**Kick-off: robotic lawn mower with camera**

We make drive parts and mouldings for other firms' garden machines, and we now want a mower of our own. Our dealers ask for one that works without a buried boundary wire. It will find its way by corrected satellite position and see obstacles with a camera. We plan 20,000 a year, so tooling can pay for itself. It sells in the middle of the market: cost matters in every part, but dealers must be able to repair it.

**What it must do**
- Keep a lawn of 6,000 m² cut twice a week, working 12 hours a day.
- Run 2.5 hours on a charge at 18 V, drawing 70 W on average.
- Cut at any height from 25 to 90 mm, set without tools.
- Climb and cross slopes of 30 degrees on dry grass.
- If it runs into something, even at full speed, stop within its own give and not push on.

**Limits**
- At most 850 mm long, 600 mm wide and 300 mm high, to pass garden gates and low shrubs.
- At most 16 kg. One person will carry it by its body.
- It lives outdoors all season and is cleaned with a hose: IPX5.
- IEC 60335-2-107 applies. The blades must stand still within 2 seconds of a stop command or of the machine being lifted.

**What it must fit**
- Our charging dock, which exists. It gives 5 A through two contacts 116 mm apart, about 138 mm over the ground, and the mower drives in nose first.
- The satellite base station is a separate product.

**Service**
The owner changes blades and battery with ordinary hand tools. A dealer must be able to take off the upper body without opening the sealed electronics.

Processes, materials and suppliers are open. Bring a layout with its numbers, and say plainly where it falls short.

**Design reasoning**

**What the lawn and the slope ask for**

I take a 350 mm cut at 0.45 m/s: 0.35 × 0.45 × 3600 = 567 m² an hour. A 10 Ah pack charges in 2 hours at 5 A, so 42 working hours in half a week hold 42 / 4.5 × 2.5 = 23 hours of mowing, or 13,200 m². That is 2.2 times the lawn, which leaves room for overlap, turns and rain.

At 14 kg the mower weighs 137 N. A 30-degree slope pulls with 69 N, and grass adds about 12 N. The worst structural case is the whole 137 N landing on one front wheel. People also lift all of it by the shell.

**Three driven wheels**

Two driven front wheels and a tail castor would be cheaper. But the front wheels carry 45 N each, so on the slope they press with 90 × cos 30 = 78 N and would need a friction of 69 / 78 = 0.88. With all three driven the need is tan 30 = 0.58, or 81 / 119 = 0.68 with the drag of the grass. So the tail wheel has a hub motor and is steered through 95 degrees each way.

| | Rated torque | Wheel diameter | Pull |
|---|---|---|---|
| Front, each | 4.5 N m | 214 mm | 42 N |
| Rear | 3 N m | 140 mm | 43 N |

Together they give 127 N against 81 N.

**Two small discs, staggered**

One disc for a 350 mm circle has (350/180)⁴ = 14 times the inertia of a disc for 180 mm at equal thickness. A small disc with its blades has about 3 × 10⁻⁴ kg m², so from 2,800 rpm rated torque stops it in 3 × 10⁻⁴ × 293 / 0.18 = 0.5 s. The large one, at equal tip speed and with both motors' torque, needs about 1.8 s before its rotor is counted. That is too near the limit.

The small discs stand 170 mm apart across the mower, so their circles overlap by 10 mm. Side by side the blades would collide. An offset of 80 mm lengthwise puts the axes √(170² + 80²) = 188 mm apart, which clears them.

Each disc carries three swinging blades on shoulder screws. A blade of 2.5 g pulls outward with 0.0025 × 0.0725 × 293² = 16 N. It folds back when it hits a stone.

**A deck that floats with its guard**

A fixed guard low enough for a 25 mm cut would plough through 90 mm grass. So guard, motors and discs rise together on four parallel links, and the guard always reaches 10 mm below the blades. Slots 8 mm wide in its front let grass in.

The lift pin sits 50 mm along a 150 mm link. The nut therefore travels 27 mm for 80 mm of cutting height, and carries less than 3 × 23 = 69 N, as two balance springs take part of the deck's weight. The M10 × 1.5 screw locks itself. It needs under 0.1 N m, and the worm motor gives 1.1. The nut only supports the links from below, so the deck rides up over a root.

**Front arms that also feel a lift**

Three wheels always touch the ground, so the springs are there for shocks and for sensing. Each trailing arm swings on one 12 mm stainless cross shaft, 104 mm ahead of the axle and 70 mm over the ground. A pull F at the tyre shifts the wheel's balance by 70/104 of F; a pivot at axle height would make it 107/104.

With 137 N on one wheel, the shaft bends at the frame's side: 137 × (216 − 73) = 19.6 N m, or 19,600 / 170 = 115 MPa. Type 303 yields at about 240. A sudden landing doubles the stress to 230, which is too near, so a stronger steel or a thicker shaft has to be worked out. The outer wheel bearing then sees 137 × 27 / 8 = 460 N, against a static rating of about 2.4 kN. The arm is PBT-GF30 because nylon swells in wet grass and would loosen the bearing seats.

A magnet in each arm's stop stud holds a Hall switch closed while the wheel carries load. I estimate that the switch opens at 4.9 to 5.1 degrees of droop, that a free arm hangs at 5.5 to 6.2, and that a 35-degree bank gives up to 4.8. The margins are narrow, so the wheel springs are gauged, and the angles must still be measured on arms at both ends of their tolerances.

**Steering the tail**

The rear tyre carries 137 − 90 = 47 N. Turning it on the spot takes about 0.8 × 47 × 0.017 = 0.6 N m; the worm motor and the 48:18 gears give 3. At that torque the tooth force is 3 / 0.036 = 83 N. Across a slope the tyre pushes sideways with 24 N, and the lower bearing takes 24 × 179.5 / 14 = 308 N. Eight ribs lead this from the tower into the tub. When the tail is lifted the fork drops 2.5 mm, and the angle sensor's field falls.

**One dry box, and a body that unplugs**

Battery, main board and worm motors sit in a PP-GF30 tub under a lid. Its silicone seal is squeezed from 3.2 to 2.5 mm. The vision computer gives off 5 W, so it lies on a finned aluminium plate that closes a window in the floor. The fins have about 0.023 m²; at 6 W/m²K that means a rise of 36 K, to be tested.

No lead passes the lid. The upper body plugs into four M12 sockets under the floor, one of them a 12 A type for charging. Motor leads pass 18 mm holes plug first and get split grommets afterwards. The deck's leads hang in loops for its travel. The rear motor's lead climbs outside the fork and through the hollow spindle.

**How the pieces are made**

At 20,000 a year nearly every housing is injection moulded, with walls mostly of 2 to 3 mm, drafted. Most holes across the mould's pull are drilled afterwards, and bearing seats are bored.
- ASA for most of the sunlit body, PP-GF30 for the chassis and deck, acetal for the lift nut and yoke.
- Fork, strap, contacts and blades are stamped. Shafts are turned; link pins and blade screws are cold headed.
- The heat plate is sawn from an extrusion. Gaskets are die cut.

I buy the motors, pack, camera, vision computer, radios, bearings, shaft seals, sensors and connectors.

**Order of assembly**

Sockets, heat plate, steering bearings and seals go into the tub first, then the nose frame, arms and bumper. The height drive, deck, fork and steering follow. Boards are plugged in and the lid closed. The upper body is built apart, screwed on with eight screws from below and plugged in. Front wheels, battery and hatch come last. The owner reaches the battery through six hatch screws and each blade by one screw.

**Check against the brief**

- Lawn: met on paper, 13,200 m² of strip in half a week for 6,000.
- Finding its way: not shown. Receiver, radio, camera and vision computer are drawn; how well they keep position with the base station and see obstacles is to be tested.
- Run time: 18 × 10 / 70 = 2.57 h, but only on a new pack run empty. There is almost no reserve; the 70 W draw is to be tested. An aged pack falls short, so it needs more capacity. How much, and whether the battery well must grow, has to be worked out together with the draw of the wheel brakes below.
- Cutting height: met, 20 to 100 mm for the 25 to 90 asked, set by a motor.
- Slope: torque met, 127 N against 81 N. Grip and stability are to be tested.
- Stopping on contact: **missed at full speed.** The mower carries ½ × 14 × 0.45² = 1.4 J, and the bumper's springs take about 0.36 J in 8 mm. That is enough from 0.2 m/s, so the camera must slow the mower first. But it can overlook things, so at the same mean force the bumper needs at least 8 × 1.6 / 0.36 = 36 mm of give, reckoned for 16 kg (1.6 J), plus the way run before the wheels brake. They must brake at first touch, as a 30-degree slope pushes with 69 N against the springs' mean of 0.36 / 0.008 = 45 N.
- Size: met, 741 × 513 × 259 mm as drawn, within 850 × 600 × 300; 36 mm of give makes it at least 741 + 28 = 769 mm long.
- Mass: 14.0 kg as drawn. Whether the brakes, larger pack, longer nose and grips stay within the other 2 kg is to be checked.
- IPX5, a season outdoors and IEC 60335-2-107: to be tested.
- Blades still within 2 s: to be tested. The 0.5 s leaves out the rotor, and shorted windings brake weakly at low speed. If the controller fails, the lift switches act on the discs only after 2 s. That is too late, so their circuit must brake the discs at once.
- Dock: met as drawn, contacts 116 mm apart, with faces 133 to 144 mm over the ground, at 5 A. Whether they still reach the dock's contacts behind the longer nose is to be checked.
- Carrying: to be tested. There is no handle, and the body holds the chassis by eight screws. A wet mower slips from the hands, so the shell needs moulded grips, well away from the blades.
- Service: met as drawn. Six screws free the battery and one each blade; eight screws and four plugs free the upper body, with the lid left shut.
- Cost: not costed. Parts, tooling and assembly have to be priced before release.

Two more weak spots are mine. The wheels have no friction brake, so a mower stopped on a bank may creep. It could run into someone, so all three wheels need brakes that springs close when the current is off; the front pair alone would slide, and room for them in the arms and the rear hub is still to be checked. And the cross shaft bears on thin walls and ribs in the nose frame, which need a drop test.

I haven't yet drawn any of these changes into the model that follows. I won't release it without the brakes, the larger pack, the longer bumper travel, the grips, the stronger cross shaft and a lift circuit that brakes the discs at once.

design.py (build123d, millimetres) builds the pieces and their assembly, and ends with product, the parts list, where each made piece names the folder of its shop programs. Its other words: bodies: what moves as one, the first standing still; joins: how the copies of a body hold; joints: a tree, each at 0 in the pose drawn; stops: copies that meet at the end of a range; loops: pins that close a linkage; couples: gears, screws, belts and cables; followers: pushed along until they touch; rolls: how it runs on the floor; springs: their two ends; cables: drawn only; order: each copy with the way it comes from, and how far; show: about six seconds of the product at work; along: threaded on before the wire is fixed; yearly: how many are made in a year; spec: the ratings, loads, sizes and flows of such a product; drives: what moves each axis; tolerances: datums, sizes and fits that matter, by piece. Part 1 of 4:

FILE: design.py
"""Three-wheeled robotic lawn mower with a stereo camera. The nose points to -y; the origin is on the ground under the front axle."""
import functools
import math

from build123d import *


def tan(degrees):
    return math.tan(math.radians(degrees))


def polar(r, degrees, x=0, y=0):
    return x + r * math.cos(math.radians(degrees)), y + r * math.sin(math.radians(degrees))


def ring_of(count, r, first=0, x=0, y=0):
    return [polar(r, first + 360 * k / count, x, y) for k in range(count)]


def both(half):
    """A symmetric outline from its right half."""
    return [*half, *((-p[0], *p[1:]) for p in half[::-1])]


def mirrored(points):
    return [(-p[0], *p[1:]) for p in points[::-1]]


def corners(w, h, x=0, y=0):
    return [(x + w / 2, y - h / 2), (x + w / 2, y + h / 2), (x - w / 2, y + h / 2), (x - w / 2, y - h / 2)]


# ---------------------------------------------------------------- sizes: skin and upper body
# Each row crosses the right half: centre line (y, z), then spine edge, spine foot, valley, ridge and shoulder (x, y, z).
SKIN_ROWS = [
    ((-167, 116), (66, -164, 117), (74, -163, 117), (172, -149, 130), (193, -136, 149), (226, -127, 84)),
    ((-138, 138), (73, -136, 137), (82, -135, 136), (181, -121, 148), (196, -126, 168), (226, -123, 130)),
    ((-105, 159), (81, -105, 158), (90, -105, 152), (166, -92, 158), (196, -109, 188), (225, -110, 168)),
    ((-70, 181), (88, -70, 180), (97, -70, 167), (140, -58, 169), (195, -85, 209), (225, -82, 202)),
    ((-32, 202), (93, -32, 199), (106, -32, 186), (136, -22, 187), (194, -54, 227), (224, -48, 222)),
    ((10, 218), (97, 10, 215), (114, 10, 205), (134, 16, 208), (193, -18, 238), (223, -14, 231)),
    ((55, 229), (100, 55, 226), (120, 55, 219), (140, 56, 223), (192, 20, 240), (223, 20, 231)),
    ((102, 235), (102, 102, 231), (123, 102, 223), (150, 96, 222), (193, 60, 229), (224, 57, 219)),
    ((152, 239), (103, 152, 234), (124, 152, 224), (158, 140, 212), (197, 100, 203), (224, 96, 190)),
    ((205, 243), (103, 205, 237), (123, 205, 225), (162, 192, 203), (205, 146, 172), (224, 142, 156)),
    ((262, 246), (102, 262, 239), (121, 262, 228), (164, 256, 198), (210, 220, 156), (223, 220, 139)),
    ((322, 248), (99, 322, 240), (118, 322, 229), (162, 320, 196), (207, 305, 152), (219, 305, 136)),
    ((388, 246), (92, 388, 238), (111, 388, 228), (156, 388, 196), (196, 386, 150), (208, 388, 134)),
    ((455, 239), (80, 455, 232), (98, 455, 222), (139, 455, 193), (175, 456, 149), (187, 460, 133)),
    ((512, 218), (66, 508, 212), (82, 506, 204), (116, 503, 182), (147, 502, 148), (157, 510, 132)),
    ((546, 168), (52, 543, 166), (64, 541, 164), (94, 535, 158), (117, 526, 147), (125, 537, 131)),  # the tail
]
NOSE_SHOULDER = ((-179, 84), (70, -176, 84), (79, -175, 84), (184, -153, 84), (226, -127, 84))
TAIL_SHOULDER = ((553, 140), (55, 551, 138), (68, 549, 137), (100, 544, 134), (125, 537, 131))
SKIN_FOOT, SKIRT_LEAN = 30, 0.04  # the skin runs down to this height, and leans out as it falls
WALL = 3
CORNER_R, ROOT_R, SHUT_OFF = WALL / 2, 1, 4  # inside corners of walls, and of ribs and thin walls
SEAM = [(0, -164), (70, -161), (128, -153), (166, -145), (183, -135), (189, -118), (189, -80), (188, -20), (188, 40), (190, 88)]  # between shell and surround
SEAM_GAP, GATE_LAND_Y = 0.4, -173.4  # the surround has a small flat for its gate, behind the bumper's brow
ARCH_R, ARCH_X = 119, 205
SKIRT_RIM = [(118, 50), (380, 50), (470, 62), (570, 80)]  # (y, z)
NOSE_RIM = [(64, 98), (78, 89.5), (125, 91), (170, 93.5), (205, 96), (260, 98)]  # (x, z)
SCOOP = [(-140, 54, 145), (-110, 59, 148), (-80, 63, 153), (-52, 67, 163), (-30, 69, 182)]  # (y, half width, floor)
HOOD_ROWS = [(-60, 49, 222, 224, 0.53), (60, 85, 226, 234, 0.8)]  # (y, half width, edge, crown, lean of the side)
HOOD_PLAN = [(76, -70), (84, 24), (78, 41), (60, 57)]
HOOD_WALL, HOOD_SCREWS, HOOD_PAD = 2.2, [(-60, 21), (60, 21)], 210
CAMERA_Z, FACE_Y, LENS_PITCH, WINDOW, CENTRE_PANE = 204.5, -51, 62, (108, 28), 22
CAMERA, CAMERA_Y, LENS_HOLE = (90, 18, 22), -45, 16.6  # width, depth, height; its front
FACE_SCREW_Z, BRACKET_Z, BRACKET_SCREWS = 186, 215, [(-25, -12), (25, -12)]
DOME_Y, DOME_D, DOME_SEAT, DOME_RIM, DOME_TOP, DOME_SCREW_R = 131, 141, 228, 239, 255, 58
PANEL_PLAN, PANEL_SEAT = [(86, 212), (79, 300), (79, 364)], 226.5
PANEL_SCREWS = [(x, y) for x in (-70, 70) for y in (222, 291)] + [(-62, 329), (62, 329)]
KEYPAD, KEYPAD_Y, KEYPAD_Z, KEY_XS, KEY_Y, DISPLAY_Y = (86, 68), 260, 247.5, (-29, -10, 10, 29), 276, 247
DISPLAY, DISPLAY_WINDOW = (52, 20), (57.6, 25.6)
KEY_BOARD_Z, KEY_SWITCH_TOP, KEY_BOARD_SCREWS = 229, 235.7, [(x, y) for x in (-37, 37) for y in (232, 290)]
KEY_CROWN, KEY_HOLLOW = 0.6, 8.2  # the thickness and span of the skin that gives when a key is pressed
STOP_Y, STOP, STOP_FLOOR, STOP_TRAVEL, STOP_STEM_X, HEIGHT = 329, (146, 50), 235.5, 6, 35, 259  # the travel is that of the button's rear edge
STOP_HINGE, STOP_PIN, STOP_BOSS_X, STOP_STEM_Y = (-21, 238.7), (2.5, 16), 78, 9  # the hinge's (y, z), and its pins' diameter and length
STOP_WASHER_Z, STOP_SEAT, STOP_DRAINS, STOP_SWITCH_X = 232.3, 251, [(-48, 348), (48, 348)], 26.7
VENT_PLAN = [(100, -72, 3), (131, -60, 14), (135, -30, 30), (131, 36, 4), (119, 38, 3), (110, -18, 60)]
VENT_FLOOR = Plane((118, -18, 186), (1, 0, 0), (0, -0.47, 1))
VENT_SCREWS = [(118, -46, 156), (123, -2, 183)]  # (x, y, seat)
LENS_PLAN = [(74, 98, 5), (136, 101, 200), (192, 106, 22), (209, 128, 15), (206, 164, 1.2), (199, 139, 25), (168, 123, 70), (128, 114.5, 200), (74, 109.5, 5)]  # (x, z, radius)
LIGHT_GUIDE = [(76, 99.2, 3.5), (136, 102.2, 200), (190, 107.4, 14), (205.5, 134, 20), (205.6, 156, 0.6), (200.5, 137, 20), (186, 115, 12), (136, 110, 200), (76, 107.6, 3.5)]  # the lens's raised band
LIGHT_BOARD, LIGHT_SCREW_XS = (126, -144, 107), (94, 158)
CONTACT_X, CONTACT_Y, CONTACT_Z, CONTACT_SLOPE = 58, -142, 135, 36
CONTACT_FOOT, CONTACT_SCREWS, TERMINAL_AT = (-126, 130), (11, 29), 20  # the foot's (y, z)
RAIN_Y, RAIN_Z, RAIN_XS = 376, 248, (-10, 10)
SURROUND_TABS = [(35, -152, 113), (179, -45, 201), (179, 18, 224), (180, 72, 209)]  # (x, y, seat)
BUMPER_ROWS = [(0, -185, 70, 82, 88), (83, -182, 70, 83, 88.5), (168, -165, 69, 88, 92.3), (212, -151, 68, 90.5, 95.3), (262, -128, 67, 92.5, 97)]  # (x, front, bottom, edge, top)
BUMPER_BROW = [(0, -184.4, 76, 82.5, 97.4), (83, -181.4, 76, 83.5, 97.4)]
BUMPER_BACK = [(80, -159), (130, -148), (152, -122), (243, -122), (247, -113), (300, -113)]  # knocked at one end, it stops on that arm's sleeve, short of the tyre
WIDTH, BUMPER_WALL, BUMPER_SEAM_X, BUMPER_TRAVEL = 513, 2.8, 83, 8
BUMPER_Z, BUMPER_POST_X, BUMPER_MAGNET_X, BUMPER_SEAT_Y = 80.5, 58, 30, -161
VENT_GATE, GATE_WELL = 2.2, (3, 0.8)  # a vent's gate lies so far behind its lower screw, over a well of this diameter and depth in the shell
GUIDE_FIT, BEARING_PRESS, WHEEL_BEARING_PRESS = 5.97, 0.05, 0.08  # the guide rod's reamed hole, and how tight the bearings' seats are bored
WHEEL_JOURNAL = 12.01  # the wheel shaft under its bearings: the middle of ISO 286 12 k7
PILOT, CLEAR, SMALL_PILOT, SMALL_CLEAR = 3.35, 4.6, 2.3, 3.3  # holes for 4.2 and 2.9 thread-forming screws

# ---------------------------------------------------------------- sizes: wheels and suspension
WHEEL_D, WHEEL_W, TRACK, LUGS, RIM_R, TREAD_R, SPOKES = 214, 45, 432, 16, 94, 101, 5
AXLE_Z, WHEEL_X = WHEEL_D / 2, TRACK / 2
PIVOT, PIVOT_D, ARM_DROOP, ARM_RISE = (-104, 70), 12, 6.4, 4.35  # (y, z): far ahead and low, so that the wheel's pull hardly swings the arm
ARM_STUD_R, STUD_TIP_X, BUFFER, ARM_STOP_D = 48, 66, (12, 16, 9), 25  # the stud's rubber buffer (bore, outside, length) swings in a hole of the nose frame
LIFT_SWITCH_SWING = 0.5  # the lift switch stands so many degrees up the stud's arc
ARM_WEB_X, SLEEVE_X, MOTOR_FACE_X, BEARING_X, HUB_PIN_X, SHAFT_END_X = 108, (74.5, 170), 166, 185, 212.5, 225.5
CIRCLIP_X, CIRCLIP_GROOVE, WHEEL_SEAL_X = BEARING_X + 16, (29.4, 1.3), BEARING_X + 18  # the groove's diameter and width are those of DIN 472 for a bore of 28
GEARMOTOR, GEARMOTOR_PCD, CAP_SCREW_R = (48, 56), 42, 33
SPRING_SEAT, SPRING_Z, REBOUND_EYE, REBOUND_LUG, EYE_R = (109, 41), 112, (60, 88), (126, 73, 179), 5  # the eyes are (y, z) in the arm and (x, y, z) under the tub
COMB_Y, COMB_SCREW, COMB_FINS, COMB_TOP, COMB_TIP = -4, (18, 70), (114, 135, 156, 177), 63, 43
REAR_Y, REAR_D, REAR_W, HUB_MOTOR_D, STEER_RANGE = 455, 140, 50, 122, 95
TYRE_KEYS, TYRE_KEY = 14, (4, 30, 1.5)  # width, length and height of the keys inside the rear tyre
FORK_Z, FORK_HALF, FORK_T, SPINDLE_PCD, SPINDLE_TOP = 146, 33, 3, 30, 200.5
TOWER_Z, TOWER_TOP, STEER_BEARING_ZS, TAIL_DROP = 156, 184, (161, 175), 2.5  # the fork drops so far when the tail is lifted
MODULE, GEAR_TEETH, PINION_TEETH, GEAR_Z = 1.5, 48, 18, 182.5
PINION_Y = REAR_Y - MODULE * (GEAR_TEETH + PINION_TEETH) / 2 - 0.1
ENCODER_Y, ENCODER_Z, ENCODER_SCREW_X, ENCODER_RING, ENCODER_R = 480, 196, 42, (40, 50, 3), 25.5

# ---------------------------------------------------------------- sizes: chassis
TUB_PLAN, TUB_R, FLOOR_Z = [(80, 6), (96, 44), (124, 84), (124, 320), (74, 432), (60, 497)], 14, 174
RIM_Z, FLANGE_T, FLANGE_W, LID_T, LID_TERRACE, LID_TOP = 192, 4.5, 18, 3, 203, 220.5
WELL, WELL_Y, WELL_Z, BATTERY, HATCH_GAP = (156, 78), 46, 53, (108, 48, 84), 2
HATCH_SCREWS, STRAP_X, STRAP_Z = [(x, y) for x in (-64, 64) for y in (21, 71)] + [(0, WELL_Y + s * 31) for s in (-1, 1)], 65, 67
LID_SCREWS = both([(45, -6.5), SPRING_SEAT, (136.5, 170), (136.5, 240), (136.5, 305), (120.5, 358), (80, 462)]) + [(0, 509.5)]
BODY_SCREWS = both([(98, 17), (136.5, 104), (102, 400), (35, 509.5)])
NOSE, NOSE_Z, NOSE_Y, NOSE_RIB_X, NOSE_FLANGE = (144, 64), 87, -137, 45, (169, 69)
NOSE_SCREWS, NOSE_BOLTS, NOSE_SLEEVE = both([(79, 60), (79, 113)]), both([(58, 77), (58, 106)]), 17
NOSE_PAD = [(5, 55), (73, 55), (73, 61), (68, 66), (16, 66)]
GROMMET_D, TWIN = 18, 1.8  # every plug passes this hole
FLOOR_GROMMETS = {"motor": both([(91, 64)]) + [(-106, 296), (106, 194)], "sensor": both([(104, 84)])}
PANEL_SOCKETS = {"camera": (58, 100), "nose": (58, 160), "keypad": (-84, 340), "satellite": (-52, 352)}  # in the floor: the upper body is plugged in from below
SIGNAL_SOCKETS = [at for name, at in PANEL_SOCKETS.items() if name != "nose"]
BATTERY_PLUG, BATTERY_SIGNAL = (44, 63), (44, 29)
BREATHER = (60, 385)
POST_Z, MAIN_BOARD, MAIN_BOARD_Y = 186, (176, 136), 250
MAIN_BOARD_SCREWS = [(x, MAIN_BOARD_Y + y) for x in (-82, 0, 82) for y in (-62, 62)]
SOCKETS = {"battery": (-24, 182), "pack": (-11, 198), "charger": (-42, 189), "right wheel": (-64, 192), "left wheel": (64, 192), "height": (30, 192), "home": (14, 192), "lights": (47, 190),
           "right bump": (-80, 206), "left bump": (80, 206), "right lift": (-80, 222), "left lift": (80, 222), "vision": (-80, 246), "radio": (80, 246), "disc 1": (-72, 284), "disc 2": (72, 284),
           "satellite": (-62, 310), "rear wheel": (-42, 310), "rear halls": (-28, 310), "rain": (-14, 310), "encoder": (12, 300), "keypad": (26, 308), "steering": (54, 306)}
PLUG_Z, HARNESS_Z, ENCODER_PLUG_X, KEYPAD_PLUG = 197, 213, 31, (-34, 263, 226.9)
VISION, VISION_WINDOW, VISION_SCREWS, RADIO, RADIO_SCREWS = (-82, 128), (56, 46), [(0, -16), (0, 16)], (95, 135), [(0, -29), (0, 29)]
SPREADER, SPREADER_SCREWS, SPREADER_Z, FIN, FIN_PITCH = (72, 66, 4), corners(60, 54), 172, (2, 22), 10  # it hangs under the floor, its fins in the open air
PLATE_Z, PLATE_SCREWS, WORM_SCREWS = 192.5, corners(34, 52, 9), corners(33, 18, 7.5)

# ---------------------------------------------------------------- sizes: cutting deck
CUT_HEIGHT, CUT_RANGE, DISCS, DISC_D, GUARD_D = 60, (20, 100), [(-85, 205), (85, 285)], 150, 194
BLADE, BLADE_R, BLADE_EYE, DISC_PCD, CUTTER, CUTTER_PCD = (35, 18, 0.6), 64, 9, 25, (60, 30), 44
GUARD_RIM, GUARD_TOP, POD_TOP, POD_SCREW_R = -10, 18, 50, 40  # over the blades
POD_CAP_T = 4.4  # stiff enough to keep its O-ring squeezed between the screws
GRASS_SLOT, GRASS_SLOT_XS = (8, 8), range(-64, 65, 16)  # width and top of the slots in the guard's front, too narrow for a finger
SKID, SKID_XS = (15, 13), ((-56, -24, 24), (-24, 24, 56))  # length and rise
LINK, LINK_Y, LINK_ZS, LINK_X, LINK_W, LIFT_AT, LUG_X, PIN_D = 150, 97, (126, 158), 33, 8, 50, 30.5, 8
GUIDE_TOP, GUIDE_L = 182, 90
DECK_PIN_ZS = (30, 62)  # over the blades
SCREW_Y, GUIDE_Y, LEAD, NUT_H, YOKE_H, YOKE_TAIL, BALANCE_X = 129, 112, 1.5, 15, 14.4, 30, 21
SCREW_SEAL_Z, HOME_Y, HOME_GAP = 167, 165, 4  # the home switch trips 2 before the nut's upper stop


def link_angle(height):
    return math.degrees(math.asin((height + DECK_PIN_ZS[0] - LINK_ZS[0]) / LINK))


def on_link(z, run, height=CUT_HEIGHT):
    """(y, z) of the hole that far along the link whose pivot is at z."""
    return polar(run, link_angle(height), LINK_Y, z)


def on_arm(along, across=0, swing=0):
    """(y, z) of a place on the swing arm, measured from its pivot toward the axle."""
    return polar(math.hypot(along, across), math.degrees(math.atan2(AXLE_Z - PIVOT[1], -PIVOT[0]) + math.atan2(across, along)) + swing, *PIVOT)


ARM_L, ARM_STUD, LIFT_SWITCH = math.dist(PIVOT, (0, AXLE_Z)), on_arm(ARM_STUD_R), on_arm(ARM_STUD_R, swing=LIFT_SWITCH_SWING)
DECK_PIN_Y = on_link(0, LINK)[0]
NUT_LOW, NUT_Z, NUT_HIGH = (on_link(LINK_ZS[1], LIFT_AT, h)[1] - YOKE_H / 2 for h in (CUT_RANGE[0], CUT_HEIGHT, CUT_RANGE[1]))
YOKE_STOP = NUT_HIGH + YOKE_H


# ---------------------------------------------------------------- sketches and drafted features
FRONT = Plane.XZ  # drawn as seen from the nose: x, height, and forward
SIDE = Plane.YZ  # drawn as seen from +x: y, height, and outward
CUT, KEEP = Mode.SUBTRACT, Mode.INTERSECT


def outline(points, r=0, inset=0, z=0):
    """A closed counter-clockwise outline with round corners (a point's third number, or r), drawn in by inset."""
    bends = []
    for k, point in enumerate(points):
        before, here, after = (Vector(p[0], p[1], z) for p in (points[k - 1], point, points[(k + 1) % len(points)]))
        come, go = (here - before).normalized(), (after - here).normalized()
        turn = math.atan2(come.cross(go).Z, come.dot(go))
        inward = Vector(-come.Y - go.Y, come.X + go.X).normalized()
        here += inward * inset / math.cos(turn / 2)
        radius = point[2] if len(point) > 2 else r
        radius = max(radius - math.copysign(1, turn) * inset, 0.3) if radius else 0
        run = radius * abs(math.tan(turn / 2))
        bends.append((here - come * run, here + inward * math.copysign(radius, turn) * (1 / math.cos(turn / 2) - 1), here + go * run))
    edges = []
    for (start, middle, end), following in zip(bends, bends[1:] + bends[:1]):
        edges += [Edge.make_three_point_arc(start, middle, end)] if (end - start).length > 1e-6 else []
        edges.append(Edge.make_line(end, following[0]))
    return Wire(edges)


def sketch(points, r=0, inset=0, z=0, on=Plane.XY):
    return on * Face(outline(points, r, inset, z))


def section(profile):
    """Half a section of a round piece, as (radius, height)."""
    return Face(Wire.make_polygon([(r, 0, z) for r, z in profile]))


def prism(points, r, root, tip, inset=0, draft=1, on=Plane.XY):
    """An outline raised from root to tip; it narrows toward the tip by the draft."""
    return on * Solid.make_loft([outline(points, r, inset, root), outline(points, r, inset + abs(tip - root) * tan(draft), tip)], True)


def post(x, y, d, root, tip, draft=0.7, on=Plane.XY):
    """A round boss or bore of diameter d at its tip, wider toward its root by the draft."""
    base, high = Plane((x, y, root), z_dir=(0, 0, tip - root)), abs(tip - root)
    return on * (Solid.make_cone(d / 2 + high * tan(draft), d / 2, high, base) if draft else Solid.make_cylinder(d / 2, high, base))


def hole(x, y, d, start, end, on=Plane.XY):
    return post(x, y, d, start, end, 0, on)


def pilot(x, y, d, mouth, end, on=Plane.XY):
    """The drafted hole for a thread-forming screw, of diameter d at its mouth."""
    return post(x, y, d - 2 * abs(end - mouth) * tan(0.7), mouth, end, 0.7, on)


def seat(x, y, d, mouth, end, on=Plane.XY):
    """A seat as it is moulded: drafted, with stock for boring it to d, and a lead-in."""
    return pilot(x, y, d - 0.3, mouth, end, on) + post(x, y, d - 0.8, mouth, mouth + math.copysign(1, end - mouth), 45, on)


def rib(a, b, thick, root, tip, draft=0.6, on=Plane.XY):
    """A straight rib from a to b, that thick at its tip."""
    side = Vector(b[1] - a[1], a[0] - b[0]).normalized() * thick / 2
    points = [(p[0] + s * side.X, p[1] + s * side.Y) for p, s in ((a, 1), (b, 1), (b, -1), (a, -1))]
    return prism(points, 0, tip, root, 0, -draft, on)


def beyond(plane, offset=0):
    """All that lies on the upper side of a plane."""
    return plane * Solid.make_box(1600, 1600, 800, Plane((-800, -800, offset)))


def lying(edges, height, on=Plane.XY):
    """Those of the edges that lie in a plane at that height."""
    return [e for e in edges if all(abs((e @ t - on.origin).dot(on.z_dir) - height) < 0.01 for t in (0, 0.3, 1))]


def rounded(solid, radius, height, on=Plane.XY):
    """The solid with its edges at that height rounded."""
    return solid.fillet(radius, lying(solid.edges(), height, on))


def inside_corners(part, shortest=0):
    """The edges, of that length at least, in which two faces meet in a sharp inside corner."""
    first, found = {}, []
    for face in part.faces():
        for edge in face.edges():
            other = first.setdefault(edge, face)
            if other is not face and edge.length > shortest:
                at = edge @ 0.5
                if face.normal_at(at).cross(other.normal_at(at)).dot(edge % 0.5) < -0.5:
                    found.append(edge)
    return found


# ---------------------------------------------------------------- the outer body
def blend(a, b, share):
    return a + (b - a) * share


def across(row):
    """The control points of one row, from the left ridge over the spine to the right ridge."""
    (y, z), *rest = row[:5]
    edge, foot, valley, ridge = map(Vector, rest)
    crown = Vector(edge.X * 0.4, blend(edge.Y, y, 1.33), blend(edge.Z, z, 1.33))
    right = [crown, edge, foot, blend(foot, valley, 0.7), valley, blend(valley, ridge, 0.2), ridge]
    return [Vector(-p.X, p.Y, p.Z) for p in right[::-1]] + right


def skirt(shoulder, way):
    """Where the skirt that hangs from a shoulder point ends."""
    return Vector(shoulder.X, shoulder.Y, SKIN_FOOT) + way.normalized() * SKIRT_LEAN * (shoulder.Z - SKIN_FOOT)


@functools.cache
def skin_net():
    """The rows with one more between each two, and the bands that close nose and tail."""
    keys = []
    for k, row in enumerate(SKIN_ROWS):
        shoulder = Vector(row[5])
        base = skirt(shoulder, Vector(1, -1 if k == 0 else max(0, k - 12) * 0.6, 0))
        keys.append([Vector(-p.X, p.Y, p.Z) for p in (base, shoulder)] + across(row) + [shoulder, base])
    keys = [[a * 3 - b * 3 + c for a, b, c in zip(*keys[:3])], *keys, [a * 3 - b * 3 + c for a, b, c in zip(*keys[:-4:-1])]]
    rows = []
    for a, b, c, d in zip(keys, keys[1:], keys[2:], keys[3:]):
        rows += [b, [((q + r) * 9 - p - s) / 16 for p, q, r, s in zip(a, b, c, d)]]
    rows.append(keys[-2])
    ends = []
    for row, line, way in ((rows[0], NOSE_SHOULDER, -1), (rows[-1], TAIL_SHOULDER, 1)):
        shoulder = [row[1], *across(line)[1:-1], row[-2]]
        base = [row[0], *(skirt(p, Vector(p.X / 250, way, 0)) for p in shoulder[1:-1]), row[-1]]
        ends.append([row[2:-2], shoulder, base])
    return ends[0][::-1], rows, ends[1]


@functools.cache
def skin_normals():
    """For each point of the net, the step that moves all faces round it one millimetre inward."""
    normals = {}
    for grid in skin_net():
        for front, back in zip(grid, grid[1:]):
            for a, b, c, d in zip(front, front[1:], back[1:], back):
                for corner, after, before in ((a, b, d), (b, c, a), (c, d, b), (d, a, c)):
                    normals.setdefault(id(corner), []).append((before - corner).cross(after - corner).normalized())
    steps = {}
    for point, around in normals.items():
        step = sum(around, Vector()).normalized()
        for _ in range(12):
            step += sum((n * (1 - n.dot(step)) for n in around), Vector()) / len(around)
        steps[point] = step
    return steps


def skin_edges(points):
    """One curve for each strip of the skin."""
    if len(points) == 18:
        return [Edge.make_line(*points[0:2]), Edge.make_line(*points[1:3]), *skin_edges(points[2:-2]), Edge.make_line(*points[-3:-1]), Edge.make_line(*points[-2:])]
    flank = lambda five: Edge.make_bspline(five, [0, 0, 0, 0, 0.5, 1, 1, 1, 1], 3)
    return [flank(points[0:5]), Edge.make_line(*points[4:6]), Edge.make_bezier(*points[5:9]), Edge.make_line(*points[8:10]), flank(points[9:14])]


@functools.cache
def skin(depth=0.0):
    """The whole outer body as one solid, or what lies that deep under its surface."""
    def sunk(point):
        moved = point + skin_normals()[id(point)] * depth
        return moved if point.Z > SKIN_FOOT + 1 else Vector(moved.X, moved.Y, SKIN_FOOT - depth)
    nose, rows, tail = ([Wire(skin_edges([sunk(p) for p in row])) for row in grid] for grid in skin_net())
    faces = [*Shell.make_loft(nose, True).faces(), *Shell.make_loft(rows).faces(), *Shell.make_loft(tail, True).faces()]
    sole = [e for f in faces for e in f.edges() if max((e @ t).Z for t in (0, 0.5, 1)) < SKIN_FOOT - depth + 0.01]
    return Solid(Shell([*faces, Face(Wire(sole))])).fix()


@functools.cache
def scoop(grown=0.0):
    """The hollow under the camera."""
    wires = []
    for k, (y, half, floor) in enumerate(SCOOP):
        a, b = SCOOP[max(k - 1, 0)], SCOOP[min(k + 1, len(SCOOP) - 1)]
        low = floor - grown * math.hypot(1, (b[2] - a[2]) / (b[0] - a[0]))
        points = both([(half + grown, low, 8 + grown), (half + grown + (240 - low) * tan(6), 240, 0)])
        wires.append(FRONT * outline(points, z=-y - (grown if k == len(SCOOP) - 1 else 0)))
    return Solid.make_loft(wires)


def seam_outline(grown, z):
    path = [Vector(x, y, z) for x, y in mirrored(SEAM[1:]) + SEAM]
    ways = [(b - a).normalized() for a, b in zip(path[:1] + path, path[1:] + path[-1:])]
    even = [sum((b - a).length for a, b in zip(path[:k], path[1:])) for k in range(len(path))]
    path = [p + Vector(-w.Y, w.X) * grown for p, w in zip(path, ways)]
    end = SEAM[-1][1] + grown
    path[0], path[-1] = Vector(path[0].X, end, z), Vector(path[-1].X, end, z)
    round_it = Wire.make_polygon([path[-1], (300, end, z), (300, -260, z), (-300, -260, z), (-300, end, z), path[0]], close=False)
    return Wire([Edge.make_spline(path, parameters=even), *round_it.edges()])


@functools.cache
def surround_zone(grown=0.0):
    """All that lies outside the seam: the band round the nose and over both arches. The seam leans by the draft."""
    return Solid.make_loft([seam_outline(grown + (200 - z) * tan(0.7), z) for z in (20, 280)], True)


@functools.cache
def under_rim(raised=0.0):
    """What is cut away below the skirt, the wheel arches and the nose."""
    with BuildPart() as under:
        rim = [(-260, SKIRT_RIM[0][1] + raised), *((y, z + raised) for y, z in SKIRT_RIM[1:]), (640, SKIRT_RIM[-1][1] + raised)]
        add(prism([(-260, -20), (640, -20), *rim[::-1]], 0, -320, 320, draft=0, on=SIDE))
        nose = both([(320, -20), (320, NOSE_RIM[-1][1] + raised), *((x, z + raised) for x, z in NOSE_RIM[-2::-1])])
        add(prism(nose, 0, 100, 260, draft=0, on=FRONT))
        r = ARCH_R + raised
        front, back = (Vector(*polar(r, a, 0, AXLE_Z)) for a in (177, 3))
        flare = Vector(back.Y * tan(3), -back.Y)
        arch = Wire([Edge.make_three_point_arc(back, (0, AXLE_Z + r), front), *Wire.make_polygon([front, front + Vector(-flare.X, flare.Y), back + flare, back], close=False).edges()])
        for x in (ARCH_X, -320):
            extrude(SIDE.offset(x) * Face(arch), 320 - ARCH_X, (1, 0, 0))
    return under.part


def ceiling(x, y):
    """The height of the shell's inner face."""
    return max(point.Z for point, _ in skin(WALL).find_intersection_points(Axis((x, y, 100), (0, 0, 1))))


def vent_pocket(side, inset, floor):
    plan = VENT_PLAN if side > 0 else mirrored(VENT_PLAN)
    return prism(plan, 0, 240, 150, inset - 0.5, 0.8) & beyond(VENT_FLOOR, floor)


def contact_plug(x, inset=0.0):
    return prism(corners(12, 30, x, CONTACT_Y), 4, 100, 170, inset, 0)


@functools.cache
def make_shell():
    sockets = [(x, y, HOOD_PAD) for x, y in HOOD_SCREWS] + [(s * x, y, z) for s in (-1, 1) for x, y, z in VENT_SCREWS]
    bosses = [(s * x, y, z) for s in (-1, 1) for x, y, z in SURROUND_TABS] + [(s * CONTACT_X + x, *CONTACT_FOOT) for s in (-1, 1) for x in CONTACT_SCREWS]
    with BuildPart() as room:
        add(skin(WALL))
        spine = room.faces().sort_by_distance((0, DOME_Y, HEIGHT))[0]
        add([scoop(WALL), rounded(post(0, DOME_Y, DOME_D + 6, 270, DOME_SEAT - WALL, 1), 2, DOME_SEAT - WALL), rounded(prism(both(PANEL_PLAN), 8, PANEL_SEAT - 2.5, 270, -2.4, -1), WALL, PANEL_SEAT - 2.5)], mode=CUT)
        fillet([e for e in room.edges(Select.NEW) if spine.distance_to(e @ 0.5) < 0.01], CORNER_R)
        add([vent_pocket(s, -2.8, -4.9) for s in (-1, 1)], mode=CUT)
        add([post(x, y, 12.5, z + 22, z - 2.5) for x, y, z in sockets] + [post(x, y, 6.4, z + 32, z) for x, y, z in bosses], mode=CUT)
        add([post(x, y, 8.4, 260, RIM_Z + LID_T) for x, y in BODY_SCREWS] + [post(x, RAIN_Y, 8, 260, RAIN_Z - 8) for x in RAIN_XS], mode=CUT)
    with BuildPart() as shell:
        add(skin())
        add(prism(corners(34, 14, 0, RAIN_Y), 6, RAIN_Z, RAIN_Z - 4, 0, -10))
        add(scoop(), mode=CUT)
        add(room.part, mode=CUT)
        add(surround_zone(SEAM_GAP), mode=CUT)
        add(under_rim(), mode=CUT)
        add([rounded(post(0, DOME_Y, DOME_D + 0.8, 270, DOME_SEAT, 1), ROOT_R, DOME_SEAT), rounded(prism(both(PANEL_PLAN), 8, PANEL_SEAT, 270, 0, -1), CORNER_R, PANEL_SEAT)], mode=CUT)
        add(prism(corners(126, 42, 0, -13), 6, 150, 250, 0, -0.6), mode=CUT)
        add([rounded(vent_pocket(s, -0.3, -2.4), ROOT_R, -2.4, VENT_FLOOR) for s in (-1, 1)] + [contact_plug(s * CONTACT_X, -0.2) for s in (-1, 1)], mode=CUT)
        add([post(x, y, 8, z + 22, z) for x, y, z in sockets], mode=CUT)
        add([post(s * x, y + VENT_GATE, GATE_WELL[0], z, z - GATE_WELL[1], 5) for s in (-1, 1) for x, y, z in VENT_SCREWS[:1]], mode=CUT)
        through = [hole(x, y, SMALL_CLEAR, z - 3, z + 1) for x, y, z in sockets] + [pilot(x, RAIN_Y, 4.3, RAIN_Z + 1, RAIN_Z - 9) for x in RAIN_XS]
        through += [hole(x, y, SMALL_CLEAR, 215, 235) for x, y in PANEL_SCREWS + ring_of(4, DOME_SCREW_R, 45, 0, DOME_Y)]
        through += [prism(corners(108, 128, 0, 285), 8, 215, 230, 0, 0)]
        blind = [pilot(x, y, SMALL_PILOT, z, ceiling(x, y)) for x, y, z in bosses] + [pilot(x, y, PILOT, RIM_Z + LID_T, ceiling(x, y)) for x, y in BODY_SCREWS]
        add(through + blind, mode=CUT)
    return shell.part


ANTENNA_HOLE_Y = 55  # from the cap's middle
SHELL_HOLES = [((0, DOME_Y + ANTENNA_HOLE_Y, 250), (0, 0, -1), GROMMET_D, 32)]  # for the antenna's plug; the sprue goes with it


def lens_prism(side, inset, draft=0.6):
    return prism(LENS_PLAN if side > 0 else mirrored(LENS_PLAN), 0, 112, 200, inset, draft, FRONT)


def tab_riser(x, y, z, start, inward=0.0, wider=0.0):
    """What joins a tab to the skin, from that height over the tab's seat. It widens upward."""
    wires = []
    for high in (start, 45):
        wide, deep = 12 + 2 * (wider + high * tan(SHUT_OFF)), high * tan(0.6) + inward * (1 + high * tan(SHUT_OFF))
        wires.append(outline(corners(wide, 26 + 2 * deep, x, y - 7) if y < -100 else corners(17 + 2 * deep, wide, x + math.copysign(3.5, x), y), 2, z=z + high))
    return Solid.make_loft(wires, True)


@functools.cache
def make_surround():
    tabs = [(s * x, y, z) for s in (-1, 1) for x, y, z in SURROUND_TABS]
    with BuildPart() as room:
        add(skin(WALL))
        add([tab_riser(*tab, -2.5) for tab in tabs], mode=CUT)
    with BuildPart() as zone:
        add(surround_zone())
        add([prism(corners(14, 28, x, y - 7) if y < -100 else corners(19, 14, x + math.copysign(3.5, x), y), 0, z - 4, z, 0, 0) for x, y, z in tabs])
        add([hole(x, y, SMALL_CLEAR, z - 5, z + 1) for x, y, z in tabs], mode=CUT)
    with BuildPart() as surround:
        add(skin())
        add(room.part, mode=CUT)
        add(zone.part, mode=KEEP)
        add(under_rim(), mode=CUT)
        add([lens_prism(s, -0.15, 0) for s in (-1, 1)], mode=CUT)
        add(beyond(FRONT, -GATE_LAND_Y), mode=CUT)
    return surround.part


@functools.cache
def make_lens(side):
    """The diffuser stands in the surround's window; its flange is bonded behind it, and two bosses carry the light board."""
    x, y, z = LIGHT_BOARD
    with BuildPart() as flange:
        add(lens_prism(1, -2))
        add(skin(WALL + 0.1), mode=KEEP)
    with BuildPart() as room:
        add(lens_prism(1, 1.6))
        add(skin(2), mode=KEEP)
        add(skin(WALL + 2))
        add([post(at, z, 6, 190, -y, on=FRONT) for at in LIGHT_SCREW_XS], mode=CUT)
    with BuildPart() as lens:
        add(lens_prism(1, 0))
        add(skin(-0.3), mode=KEEP)
        add(prism(LIGHT_GUIDE, 0, 112, 200, -0.2, 0.6, FRONT) & skin(-1.2))
        add(flange.part)
        add(room.part, mode=CUT)
        add([pilot(at, z, SMALL_PILOT, -y, -y + deep, FRONT) for at, deep in zip(LIGHT_SCREW_XS, (15, 8.6))], mode=CUT)
    return lens.part if side > 0 else mirror(lens.part, Plane.YZ)


@functools.cache
def make_vent(side):
    with BuildPart() as vent:
        add(vent_pocket(1, 0, -2))
        add(skin(), mode=KEEP)
        add(vent_pocket(1, 2, 0), mode=CUT)
        add([post(x, y, 6.4, z + 20, z) - beyond(VENT_FLOOR, -1) for x, y, z in VENT_SCREWS])
        add([pilot(x, y, SMALL_PILOT, z, z + 8) for x, y, z in VENT_SCREWS], mode=CUT)
    return vent.part if side > 0 else mirror(vent.part, Plane.YZ)


HOOD_MOUTH = Plane((0, -56, 222), (1, 0, 0), (0, -32, -14))


def hood_body(inset):
    wires = []
    for y, half, edge, crown, lean in HOOD_ROWS:
        half, edge, crown = half - 0.6 * inset, edge - inset, crown - inset
        foot = half + lean * (edge - 165)
        sides = Wire.make_polygon([(-half, y, edge), (-foot, y, 165), (foot, y, 165), (half, y, edge)], close=False)
        wires.append(Wire([Edge.make_three_point_arc((half, y, edge), (0, y, crown), (-half, y, edge)), *sides.edges()]))
    return Solid.make_loft(wires, True) & prism(both(HOOD_PLAN), 3, 226, 160, inset, -4).fuse(prism(both(HOOD_PLAN), 3, 226, 240, inset, 4)).clean()


@functools.cache
def make_hood():
    bosses = [(x, y, HOOD_PAD) for x, y in HOOD_SCREWS] + [(x, y, BRACKET_Z) for x, y in BRACKET_SCREWS]
    with BuildPart() as hood:
        add(hood_body(0))
        add(hood_body(HOOD_WALL), mode=CUT)
        add(beyond(HOOD_MOUTH), mode=CUT)
        add(skin(-0.3), mode=CUT)
        add([post(x, y, 6.4, 240, z) & hood_body(1) for x, y, z in bosses])
        add([pilot(x, y, SMALL_PILOT, z, z + 8.5) for x, y, z in bosses], mode=CUT)
    return hood.part


@functools.cache
def make_camera_face():
    """Drawn as seen from the nose; z runs forward from its front."""
    front, back = both([(52, 184), (58.5, 203), (49.5, 220)]), both([(60, 180), (68, 191), (50.5, 220.2)])
    with BuildPart() as face:
        loft([sketch(front, 3), sketch(back, 3, z=-10)], ruled=True)
        loft([sketch(front, 3, 1.55, -2.5), sketch(back, 3, 1.6, -10)], ruled=True, mode=CUT)
        with BuildSketch():  # the bezel round the window
            with Locations((0, CAMERA_Z)):
                SlotOverall(WINDOW[0] + 2.6, WINDOW[1] + 2.6)
        extrude(amount=1.2)
        add(hole(0, FACE_SCREW_Z, 7.6, FACE_Y - CAMERA_Y, 1.2))
        with BuildSketch(Plane.XY.offset(0.1)):
            with Locations((0, CAMERA_Z)):
                SlotOverall(WINDOW[0] + 0.2, WINDOW[1] + 0.2)
        extrude(amount=2, mode=CUT)
        add(prism(corners(CENTRE_PANE, CENTRE_PANE, 0, CAMERA_Z), 1, -0.3, 1, 0, 0), mode=CUT)
        add(prism(corners(8.6, 12.6, 0, FACE_SCREW_Z + 3), 3.2, -11, FACE_Y - CAMERA_Y), mode=CUT)
        add([hole(x, CAMERA_Z, LENS_HOLE, -4, 1) for x in (-LENS_PITCH / 2, LENS_PITCH / 2)] + [hole(0, FACE_SCREW_Z, 2.9, -9, 2), hole(0, FACE_SCREW_Z, 5.4, -0.6, 2)], mode=CUT)
    return face.part


@functools.cache
def make_window():
    with BuildPart() as window:
        with BuildSketch():
            SlotOverall(*WINDOW)
        extrude(amount=1)
    return window.part


def dome_solid(inset):
    r = DOME_D / 2
    crown = Edge.make_tangent_arc((0, 0, DOME_TOP - inset), (1, 0, 0), (r - 0.7 - inset, 0, DOME_RIM + 2.5 - inset))
    rest = Wire.make_polygon([(0, 0, DOME_TOP - inset), (0, 0, DOME_RIM - inset), (r - 0.6 - inset, 0, DOME_RIM - inset), (r - 0.7 - inset, 0, DOME_RIM + 2.5 - inset)], close=False)
    return Solid.revolve(Face(Wire([crown, *rest.edges()])), 360, Axis.Z)


@functools.cache
def make_antenna_cap():
    with BuildPart() as cap:
        add(dome_solid(0))
        add(dome_solid(2.2), mode=CUT)
        add([post(x, y, 6.4, DOME_RIM + 5, DOME_SEAT + 2) for x, y in ring_of(4, DOME_SCREW_R, 45)])
        add([pilot(x, y, SMALL_PILOT, DOME_SEAT + 2, DOME_RIM + 4) for x, y in ring_of(4, DOME_SCREW_R, 45)], mode=CUT)
    return cap.part


@functools.cache
def make_antenna_base():
    r = DOME_D / 2
    with BuildPart() as base:
        revolve(section([(0, DOME_SEAT), (r - 0.4, DOME_SEAT), (r, DOME_SEAT + 0.4), (r - 0.8, DOME_RIM), (r - 3.2, DOME_RIM), (r - 3.4, DOME_SEAT + 2), (0, DOME_SEAT + 2)]), Axis.Z)
        fillet(inside_corners(base.part), ROOT_R)
        add([hole(x, y, SMALL_CLEAR, 220, 235) for x, y in ring_of(4, DOME_SCREW_R, 45)] + [hole(0, ANTENNA_HOLE_Y, GROMMET_D, 220, 235)], mode=CUT)
    return base.part


STOP_STEMS = both([(STOP_STEM_X, STOP_Y + STOP_STEM_Y)])
STOP_AXIS = (STOP_Y + STOP_HINGE[0], STOP_HINGE[1])


@functools.cache
def make_panel():
    well = corners(STOP[0], STOP[1] + 1, 0, STOP_Y + 0.5)  # longer at the back, where the button swings
    with BuildPart() as room:
        add(skin(WALL))
        add(prism(corners(*KEYPAD, 0, KEYPAD_Y), 6, KEYPAD_Z - 2.5, 232, 1.8, -8))
        add(rounded(prism(well, 8, STOP_FLOOR - 2, 260, -2.8, -1), ROOT_R + 2, STOP_FLOOR - 2), mode=CUT)
        fillet([e for e in room.edges() if e.distance_to((0, STOP_Y, 240)) < STOP[0] and e.center().Z > STOP_FLOOR + 2 and e.center().Y > 296], ROOT_R)
        add(prism(corners(2 * STOP_BOSS_X, 6, 0, STOP_AXIS[0]), 1, STOP_FLOOR, 250, 0, -0.6), mode=CUT)
        add([post(x, y, 6.4, 250, PANEL_SEAT) for x, y in PANEL_SCREWS] + [post(x, y, 11.4, 240, STOP_WASHER_Z) for x, y in STOP_STEMS], mode=CUT)
        add([post(x, y, 6.4, 250, KEY_BOARD_Z + 1.6) for x, y in KEY_BOARD_SCREWS], mode=CUT)
    with BuildPart() as panel:
        add(prism(both(PANEL_PLAN), 8, PANEL_SEAT - 1, 260, 0.3, 0))
        add(skin(), mode=KEEP)
        add(prism(corners(*KEYPAD, 0, KEYPAD_Y), 6, KEYPAD_Z, 238, -0.6, -8))
        add(room.part, mode=CUT)
        add(rounded(prism(well, 8, STOP_FLOOR, 260, -0.5, -1), ROOT_R, STOP_FLOOR), mode=CUT)
        add([post(x, y, 10.8, STOP_FLOOR - 1, STOP_FLOOR + 1.5) for x, y in STOP_STEMS])
        add([pilot(x, y, SMALL_PILOT, PANEL_SEAT, STOP_FLOOR - 1.2 if y > 300 else ceiling(x, y)) for x, y in PANEL_SCREWS] + [pilot(x, y, SMALL_PILOT, KEY_BOARD_Z + 1.6, KEYPAD_Z - 2.5) for x, y in KEY_BOARD_SCREWS], mode=CUT)
        add([post(x, y, 7.2, STOP_SEAT, STOP_WASHER_Z) for x, y in STOP_STEMS] + [hole(x, KEY_Y, 10, 240, 250) for x in KEY_XS] + [hole(x, y, 3, 230, 240) for x, y in STOP_DRAINS], mode=CUT)
        add(prism(corners(*DISPLAY, 0, DISPLAY_Y), 2, 240, 250, 0, 0), mode=CUT)
    return panel.part


PANEL_HOLES = [((0, KEYPAD_Y + 4, 250), (0, 0, -1), 4, 8)]  # it vents the film, and the sprue goes with it
PANEL_HOLES += [((s * (STOP_BOSS_X + 2), *STOP_AXIS), (-s, 0, 0), STOP_PIN[0] - 0.05, 10) for s in (-1, 1)]
FILM_OPENING = corners(DISPLAY_WINDOW[0] + 0.4, DISPLAY_WINDOW[1] + 0.4, 0, DISPLAY_Y - KEYPAD_Y)


@functools.cache
def make_keypad_film():
    with BuildPart() as film:
        with BuildSketch():
            RectangleRounded(*KEYPAD, 6)
            with Locations(*[(x, KEY_Y - KEYPAD_Y) for x in KEY_XS]):
                Circle(5.25, mode=CUT)
            add(sketch(FILM_OPENING, 3), mode=CUT)
        extrude(amount=0.5)
    return film.part


@functools.cache
def make_display_window():
    with BuildPart() as window:
        with BuildSketch():
            RectangleRounded(*DISPLAY_WINDOW, 3)
        extrude(amount=0.5)
    return window.part


@functools.cache
def make_key_strip():
    """Four soft keys; each has a plunger that stands over its switch."""
    with BuildPart() as keys:
        extrude(sketch(corners(72, 14), 3), -1.2)
        add([hole(x, 0, 9.85, 0, 4.5) for x in KEY_XS])
        add([post(x, 0, KEY_HOLLOW, -2, 4.5 - KEY_CROWN, 2) for x in KEY_XS], mode=CUT)
        add([post(x, 0, 2.6, 4, KEY_SWITCH_TOP + 0.4 - (KEYPAD_Z - 2.5), 1) for x in KEY_XS])
    return keys.part


def stop_body(inset):
    low = STOP_FLOOR + STOP_TRAVEL - bool(inset)
    arch = lambda top, half, drop: Solid.make_cylinder(half ** 2 / 2 / drop - inset, 200, Plane((0, -100, top - half ** 2 / 2 / drop), z_dir=(0, 1, 0)))
    wings = prism(corners(*STOP), 8, low, 262, inset, 2) & arch(251, STOP[0] / 2, 5)
    grip = Solid.make_loft([outline(corners(122, STOP[1] - 3), 8, inset, 245), outline(corners(88, STOP[1] - 16), 8, inset, HEIGHT + 0.5)], True) & arch(HEIGHT, 46, 2.8)
    return wings + grip


@functools.cache
def make_stop_button():
    """A flap, hinged at both ends of its front edge, so that it goes down level wherever it is hit. Two stems carry its magnets."""
    xs, y, lug_z = (-STOP_STEM_X, STOP_STEM_X), STOP_STEM_Y, STOP_FLOOR + 0.6
    with BuildPart() as lugs:
        add([prism(corners(5.4, 5.4, s * (STOP[0] / 2 - 4.3), STOP_HINGE[0]), 1, lug_z, 245, 0, -1) for s in (-1, 1)])
        add(prism(corners(*STOP), 8, 246, lug_z - 1, 0.3, 1), mode=KEEP)
    with BuildPart() as button:
        add(stop_body(0))
        add(stop_body(2), mode=CUT)
        fillet([e for e in inside_corners(button.part, 30) if e.center().Z > 256 or e.center().Z < 249], ROOT_R)
        add(lugs.part)
        add([post(x, y, 5.6, 256.5, STOP_WASHER_Z) for x in xs])
        add([rib((x, y - 7.2), (x, y + 7.2), 1.6, 256.5, STOP_SEAT) for x in xs] + [rib((x - 7, y), (x + 7, y), 1.6, 256, STOP_SEAT) for x in xs])
        add([pilot(x, y, SMALL_PILOT, STOP_WASHER_Z, 252) for x in xs], mode=CUT)
    return button.part


STOP_HOLES = [((s * STOP[0] / 2, *STOP_HINGE), (-s, 0, 0), STOP_PIN[0] + 0.1, 9) for s in (-1, 1)]
STOP_EDGE = (STOP[1] / 2 - STOP_HINGE[0], STOP_FLOOR + STOP_TRAVEL - STOP_HINGE[1])  # the rear edge, from the hinge
STOP_SWING = round(math.degrees(math.atan2(*STOP_EDGE[::-1]) + math.asin((STOP_HINGE[1] - STOP_FLOOR) / math.hypot(*STOP_EDGE))), 2)
CONTACT_TOP = Plane((0, CONTACT_Y, CONTACT_Z + 0.8), (1, 0, 0), (0, -tan(CONTACT_SLOPE), 1))
CONTACT_BLADE = [(-153, 123), (-132, CONTACT_FOOT[1] + 3), (-120, CONTACT_FOOT[1] + 3), (-120, 137), (-132, 137), (-132, 143), (-139, 144), (-153, 133)]  # (y, z)


@functools.cache
def make_contact_holder():
    with BuildPart() as holder:
        add(contact_plug(0))
        add([beyond(CONTACT_TOP), beyond(CONTACT_TOP.reverse(), 3)], mode=CUT)
        add(prism(corners(1.92, 21, 0, -142.5), 0, 100, 170, 0, 0), mode=CUT)
    return holder.part


def bent_strip(points, thick, width, radius):
    """A strip of sheet along a line of points (x, z), bent to that inside radius, across y."""
    with BuildPart() as strip:
        with BuildSketch(Plane.XZ):
            with BuildLine():
                FilletPolyline(points, radius=radius + thick / 2)
            trace(line_width=thick)
        extrude(amount=width / 2, both=True)
    return strip.part

@functools.cache
def make_contact():
    """Two screws take the dock's push; the lead has a bolt of its own, which clamps metal to metal."""
    y, z = CONTACT_FOOT
    with BuildPart() as contact:
        add(Pos(0, y) * bent_strip([(0, z + 4), (0, z - 1), (CONTACT_SCREWS[1] + 5, z - 1)], 2, 12, 2))
        extrude(sketch(CONTACT_BLADE, on=SIDE), 1, both=True)
        add([hole(x, y, SMALL_CLEAR, z - 3, z + 1) for x in (*CONTACT_SCREWS, TERMINAL_AT)], mode=CUT)
    return contact.part


RAIN_PIN = [(0, -12), (1.6, -12), (2, -11.4), (2, 0), (3.5, 0), (3.5, 1.4), (2.8, 2), (0, 2)]


@functools.cache
def make_rain_pin():
    with BuildPart() as pin:
        revolve(section(RAIN_PIN), Axis.Z)
    return pin.part


@functools.cache
def make_camera_bracket():
    y = CAMERA_Y + CAMERA[1] + 1
    with BuildPart() as bracket:
        add(Rot(0, 0, 90) * bent_strip([(y, 193), (y, BRACKET_Z - 1), (-4, BRACKET_Z - 1)], 2, 80, 2))
        add([hole(x, at, SMALL_CLEAR, 210, 220) for x, at in BRACKET_SCREWS] + [hole(x, 201, 3.4, -y - 2, -y + 2, FRONT) for x in (-32, 32)], mode=CUT)
        add(prism(both([(4, 190, 0), (4, 205, 3.5)]), 0, -y - 2, -y + 2, 0, 0, FRONT), mode=CUT)  # an open notch, for the camera's lead
    return bracket.part


def bumper_body(rows, chamfer, face, inset, radius=0):
    """A loft across the nose, cut to the outline that is seen from the front."""
    wires = []
    for x, front, low, edge, top in mirrored(rows[1:]) + rows:
        front, low, edge, top, back = front + inset * (1 + (x / 520) ** 2), low + inset, edge - inset * 0.5, top - inset, front + 56 + inset
        wires.append(SIDE * outline([(front, low + 0.7), (back, low, 0), (back, top, 0), (front + chamfer - inset * 0.3, top - 0.6), (front, edge)], radius, z=x))
    return Solid.make_loft(wires) & prism(both(face), 0, 97, 190, inset, 0.6, FRONT)


def behind_bumper(ahead=0.0):
    return prism([(x, y - ahead) for x, y in mirrored(BUMPER_BACK) + BUMPER_BACK] + [(300, 0), (-300, 0)], 0, 20, 140, 0, 0)


BROW_FACE = Plane((0, -182, 83), (1, 0, 0), (0, -14, 9))  # within the brow's wall


@functools.cache
def make_bumper():
    ends, brow = [(232, 61), (WIDTH / 2, 74), (WIDTH / 2, 91), (240, 104)], [(82, 70), (82, 86), (62, 99)]
    posts, pegs = ([s * x for s in (-1, 1)] for x in (BUMPER_POST_X, BUMPER_MAGNET_X))
    stop = -NOSE_Y + WALL + BUMPER_TRAVEL
    with BuildPart() as room:
        add([bumper_body(BUMPER_ROWS, 7, ends, BUMPER_WALL, CORNER_R), bumper_body(BUMPER_BROW, 9, brow, BUMPER_WALL, CORNER_R)])
        add([rib((s * x, 60), (s * x, 104), 1.6, 195, back, 0.5, FRONT) for x, back in ((BUMPER_POST_X, -BUMPER_SEAT_Y), (110, 155), (158, 125), (200, 124)) for s in (-1, 1)], mode=CUT)
    with BuildPart() as bumper:
        add([bumper_body(BUMPER_ROWS, 7, ends, 0), bumper_body(BUMPER_BROW, 9, brow, 0)])
        add(room.part, mode=CUT)
        add(behind_bumper(), mode=CUT)
        add([rib((x - 7, BUMPER_Z), (x + 7, BUMPER_Z), 2, 182, -BUMPER_SEAT_Y, 0.5, FRONT) for x in posts])
        add([rib((x, BUMPER_Z - 7), (x, BUMPER_Z + 7), 2.2, 182, -BUMPER_SEAT_Y, 0.5, FRONT) - beyond(BROW_FACE) for x in posts])
        add([rib((x, 72), (x, BUMPER_Z - 5), 2.2, 183, 160, 0.5, FRONT) for x in pegs])
        add([post(x, BUMPER_Z, d, 182.6, end, on=FRONT) - beyond(BROW_FACE) for xs, d, end in ((posts, 8.4, -BUMPER_SEAT_Y), (pegs, 11.4, stop)) for x in xs])
        add([pilot(x, BUMPER_Z, PILOT, -BUMPER_SEAT_Y, 180, FRONT) for x in posts] + [hole(x, BUMPER_Z, 8.15, stop - 1, stop + 4, FRONT) for x in pegs] + [post(x, BUMPER_Z, 6.4, stop, 181.5, on=FRONT) for x in pegs], mode=CUT)
        add([prism(corners(0.8, 40, s * BUMPER_SEAM_X, 80), 0, 150, 190, 0, 0, FRONT) - bumper_body(BUMPER_ROWS, 7, ends, 0.5) for s in (-1, 1)], mode=CUT)
    return bumper.part


# ---------------------------------------------------------------- front wheels and suspension; z runs outward along the axle
HALF_W = WHEEL_W / 2
SNAP_ANGLES = [36 - 90 + k * 360 / SPOKES for k in range(SPOKES)]


def sector(r0, r1, half_angle, z0, z1, lean0=0.0, lean1=0.0):
    """A short length of ring about the x axis' direction; its inner and outer face lean by so much at z1."""
    return Rot(0, 0, -half_angle) * Solid.revolve(section([(r0, z0), (r1, z0), (r1 + lean1, z1), (r0 + lean0, z1)]), 2 * half_angle, Axis.Z)


@functools.cache
def make_wheel():
    pocket, slot_end = [(32, -9), (80, -13), (80, 13), (32, 9)], HUB_PIN_X + 2 - WHEEL_X
    turns = [Rot(0, 0, a - 36) for a in SNAP_ANGLES]
    with BuildPart() as wheel:
        revolve(section([(6.05, -6.5), (19.7, -6.5), (20, -HALF_W), (RIM_R + 0.3, -HALF_W), (RIM_R - 0.2, HALF_W - 1), (RIM_R - 2.7, HALF_W - 1), (RIM_R - 3.2, 3 - HALF_W),
                         (23, 3 - HALF_W), (22.7, -3.5), (9.6, -3.5), (9.4, 10), (6.05, 10)]), Axis.Z)
        add([turn * prism(pocket, 6, -20, -12.5, -1.6, 25) for turn in turns])
        add([turn * rib((8.5, 0), (RIM_R - 2, 0), 1.8, -20, 6) - post(0, 0, 42, -25, -5) for turn in turns])
        add(prism(corners(10, 35), 3, -4, slot_end + 3))
        add([turn * prism(pocket, 6, -HALF_W, -15.2, 0, 25) for turn in turns], mode=CUT)
        add([hole(0, 0, 12.1, -10, 12), prism(corners(4.1, 29), 0.5, -7, slot_end, 0, 0)], mode=CUT)
        add([Rot(0, 0, a) * sector(RIM_R - 7.2, RIM_R - 3.3, 5.5, -24, -19) for a in SNAP_ANGLES], mode=CUT)
    return wheel.part


def lug(r0, r1, root_w, tip_w, z0, z1):
    return prism([(r0, -root_w / 2), (r1, -tip_w / 2), (r1, tip_w / 2), (r0, root_w / 2)], 0, z0, z1, 0, 0.6)


@functools.cache
def make_tyre():
    """Pairs of shoulder lugs on a low bar, with a centre lug between each two."""
    r = WHEEL_D / 2
    with BuildPart() as tyre:
        revolve(section([(RIM_R + 0.3, -HALF_W), (TREAD_R - 3, -HALF_W), (TREAD_R - 0.8, 2.5 - HALF_W), (TREAD_R, 0), (TREAD_R - 0.8, HALF_W - 2.5), (TREAD_R - 3, HALF_W), (RIM_R - 0.2, HALF_W), (RIM_R - 0.2, HALF_W - 1)]), Axis.Z)
        pair = lug(97, r - 2.4, 11, 6.6, 0, 9).fuse(lug(97, r - 2.4, 11, 6.6, 0, -9), lug(97, r, 10, 4.4, 7, HALF_W - 1.5), lug(97, r, 10, 4.4, -7, 1.5 - HALF_W)).clean()
        centre = lug(97, r, 10, 4.4, 0, 11).fuse(lug(97, r, 10, 4.4, 0, -11))
        add([Rot(0, 0, (k + 0.5) * 360 / LUGS) * pair for k in range(LUGS)] + [Rot(0, 0, k * 360 / LUGS) * centre for k in range(LUGS)])
    return tyre.part


LEG_W = 12  # of the cover's legs, at their hooks


def leg_taper(grown=0.0):
    """The wedge that gives a leg its width: it widens toward the cover."""
    return prism(corners(60, LEG_W, RIM_R), 0, -HALF_W - 2.5, HALF_W, -grown, -SHUT_OFF)


@functools.cache
def make_wheel_cover():
    """Five legs pass through the wheel's slots and hook behind it; the ring in the middle bears on its ribs."""
    r, facet = RIM_R - 3.8, [(30, -7), (76, -30), (76, 30), (30, 7)]
    turns = [Rot(0, 0, a) for a in SNAP_ANGLES]
    with BuildPart() as cover:
        revolve(section([(0, HALF_W), (22, HALF_W), (r - 0.15, HALF_W - 2), (r - 0.1, HALF_W - 4), (22, HALF_W - 2), (15.2, HALF_W - 2), (15, 6), (13.2, 6), (13, HALF_W - 2), (0, HALF_W - 2)]), Axis.Z)
        add([turn * rounded(prism(facet, 6, HALF_W - 2, 13, -0.95, 30), 2, 13) for turn in turns])
        add([turn * prism(facet, 6, 15, HALF_W + 1, 4.2, -30) for turn in turns], mode=CUT)
        fillet(inside_corners(cover.part), ROOT_R)
        hook = [(r - 1.4, -HALF_W), (r - 1.35, -HALF_W - 2.5), (r - 0.2, -HALF_W - 2.5), (r + 1.1, -HALF_W), (r + 0.4, -HALF_W)]
        root = [(r - 0.1, HALF_W - 4), (r - 1, HALF_W - 3), (r - 5, HALF_W - 3), (r - 5, HALF_W - 3.7), (r - 2.2, HALF_W - 4.1, ROOT_R)]
        leg = Solid.revolve(sketch(hook + root, on=FRONT), 20, Axis.Z).rotate(Axis.Z, -10)
        add([turn * (leg & leg_taper()) for turn in turns])
    return cover.part
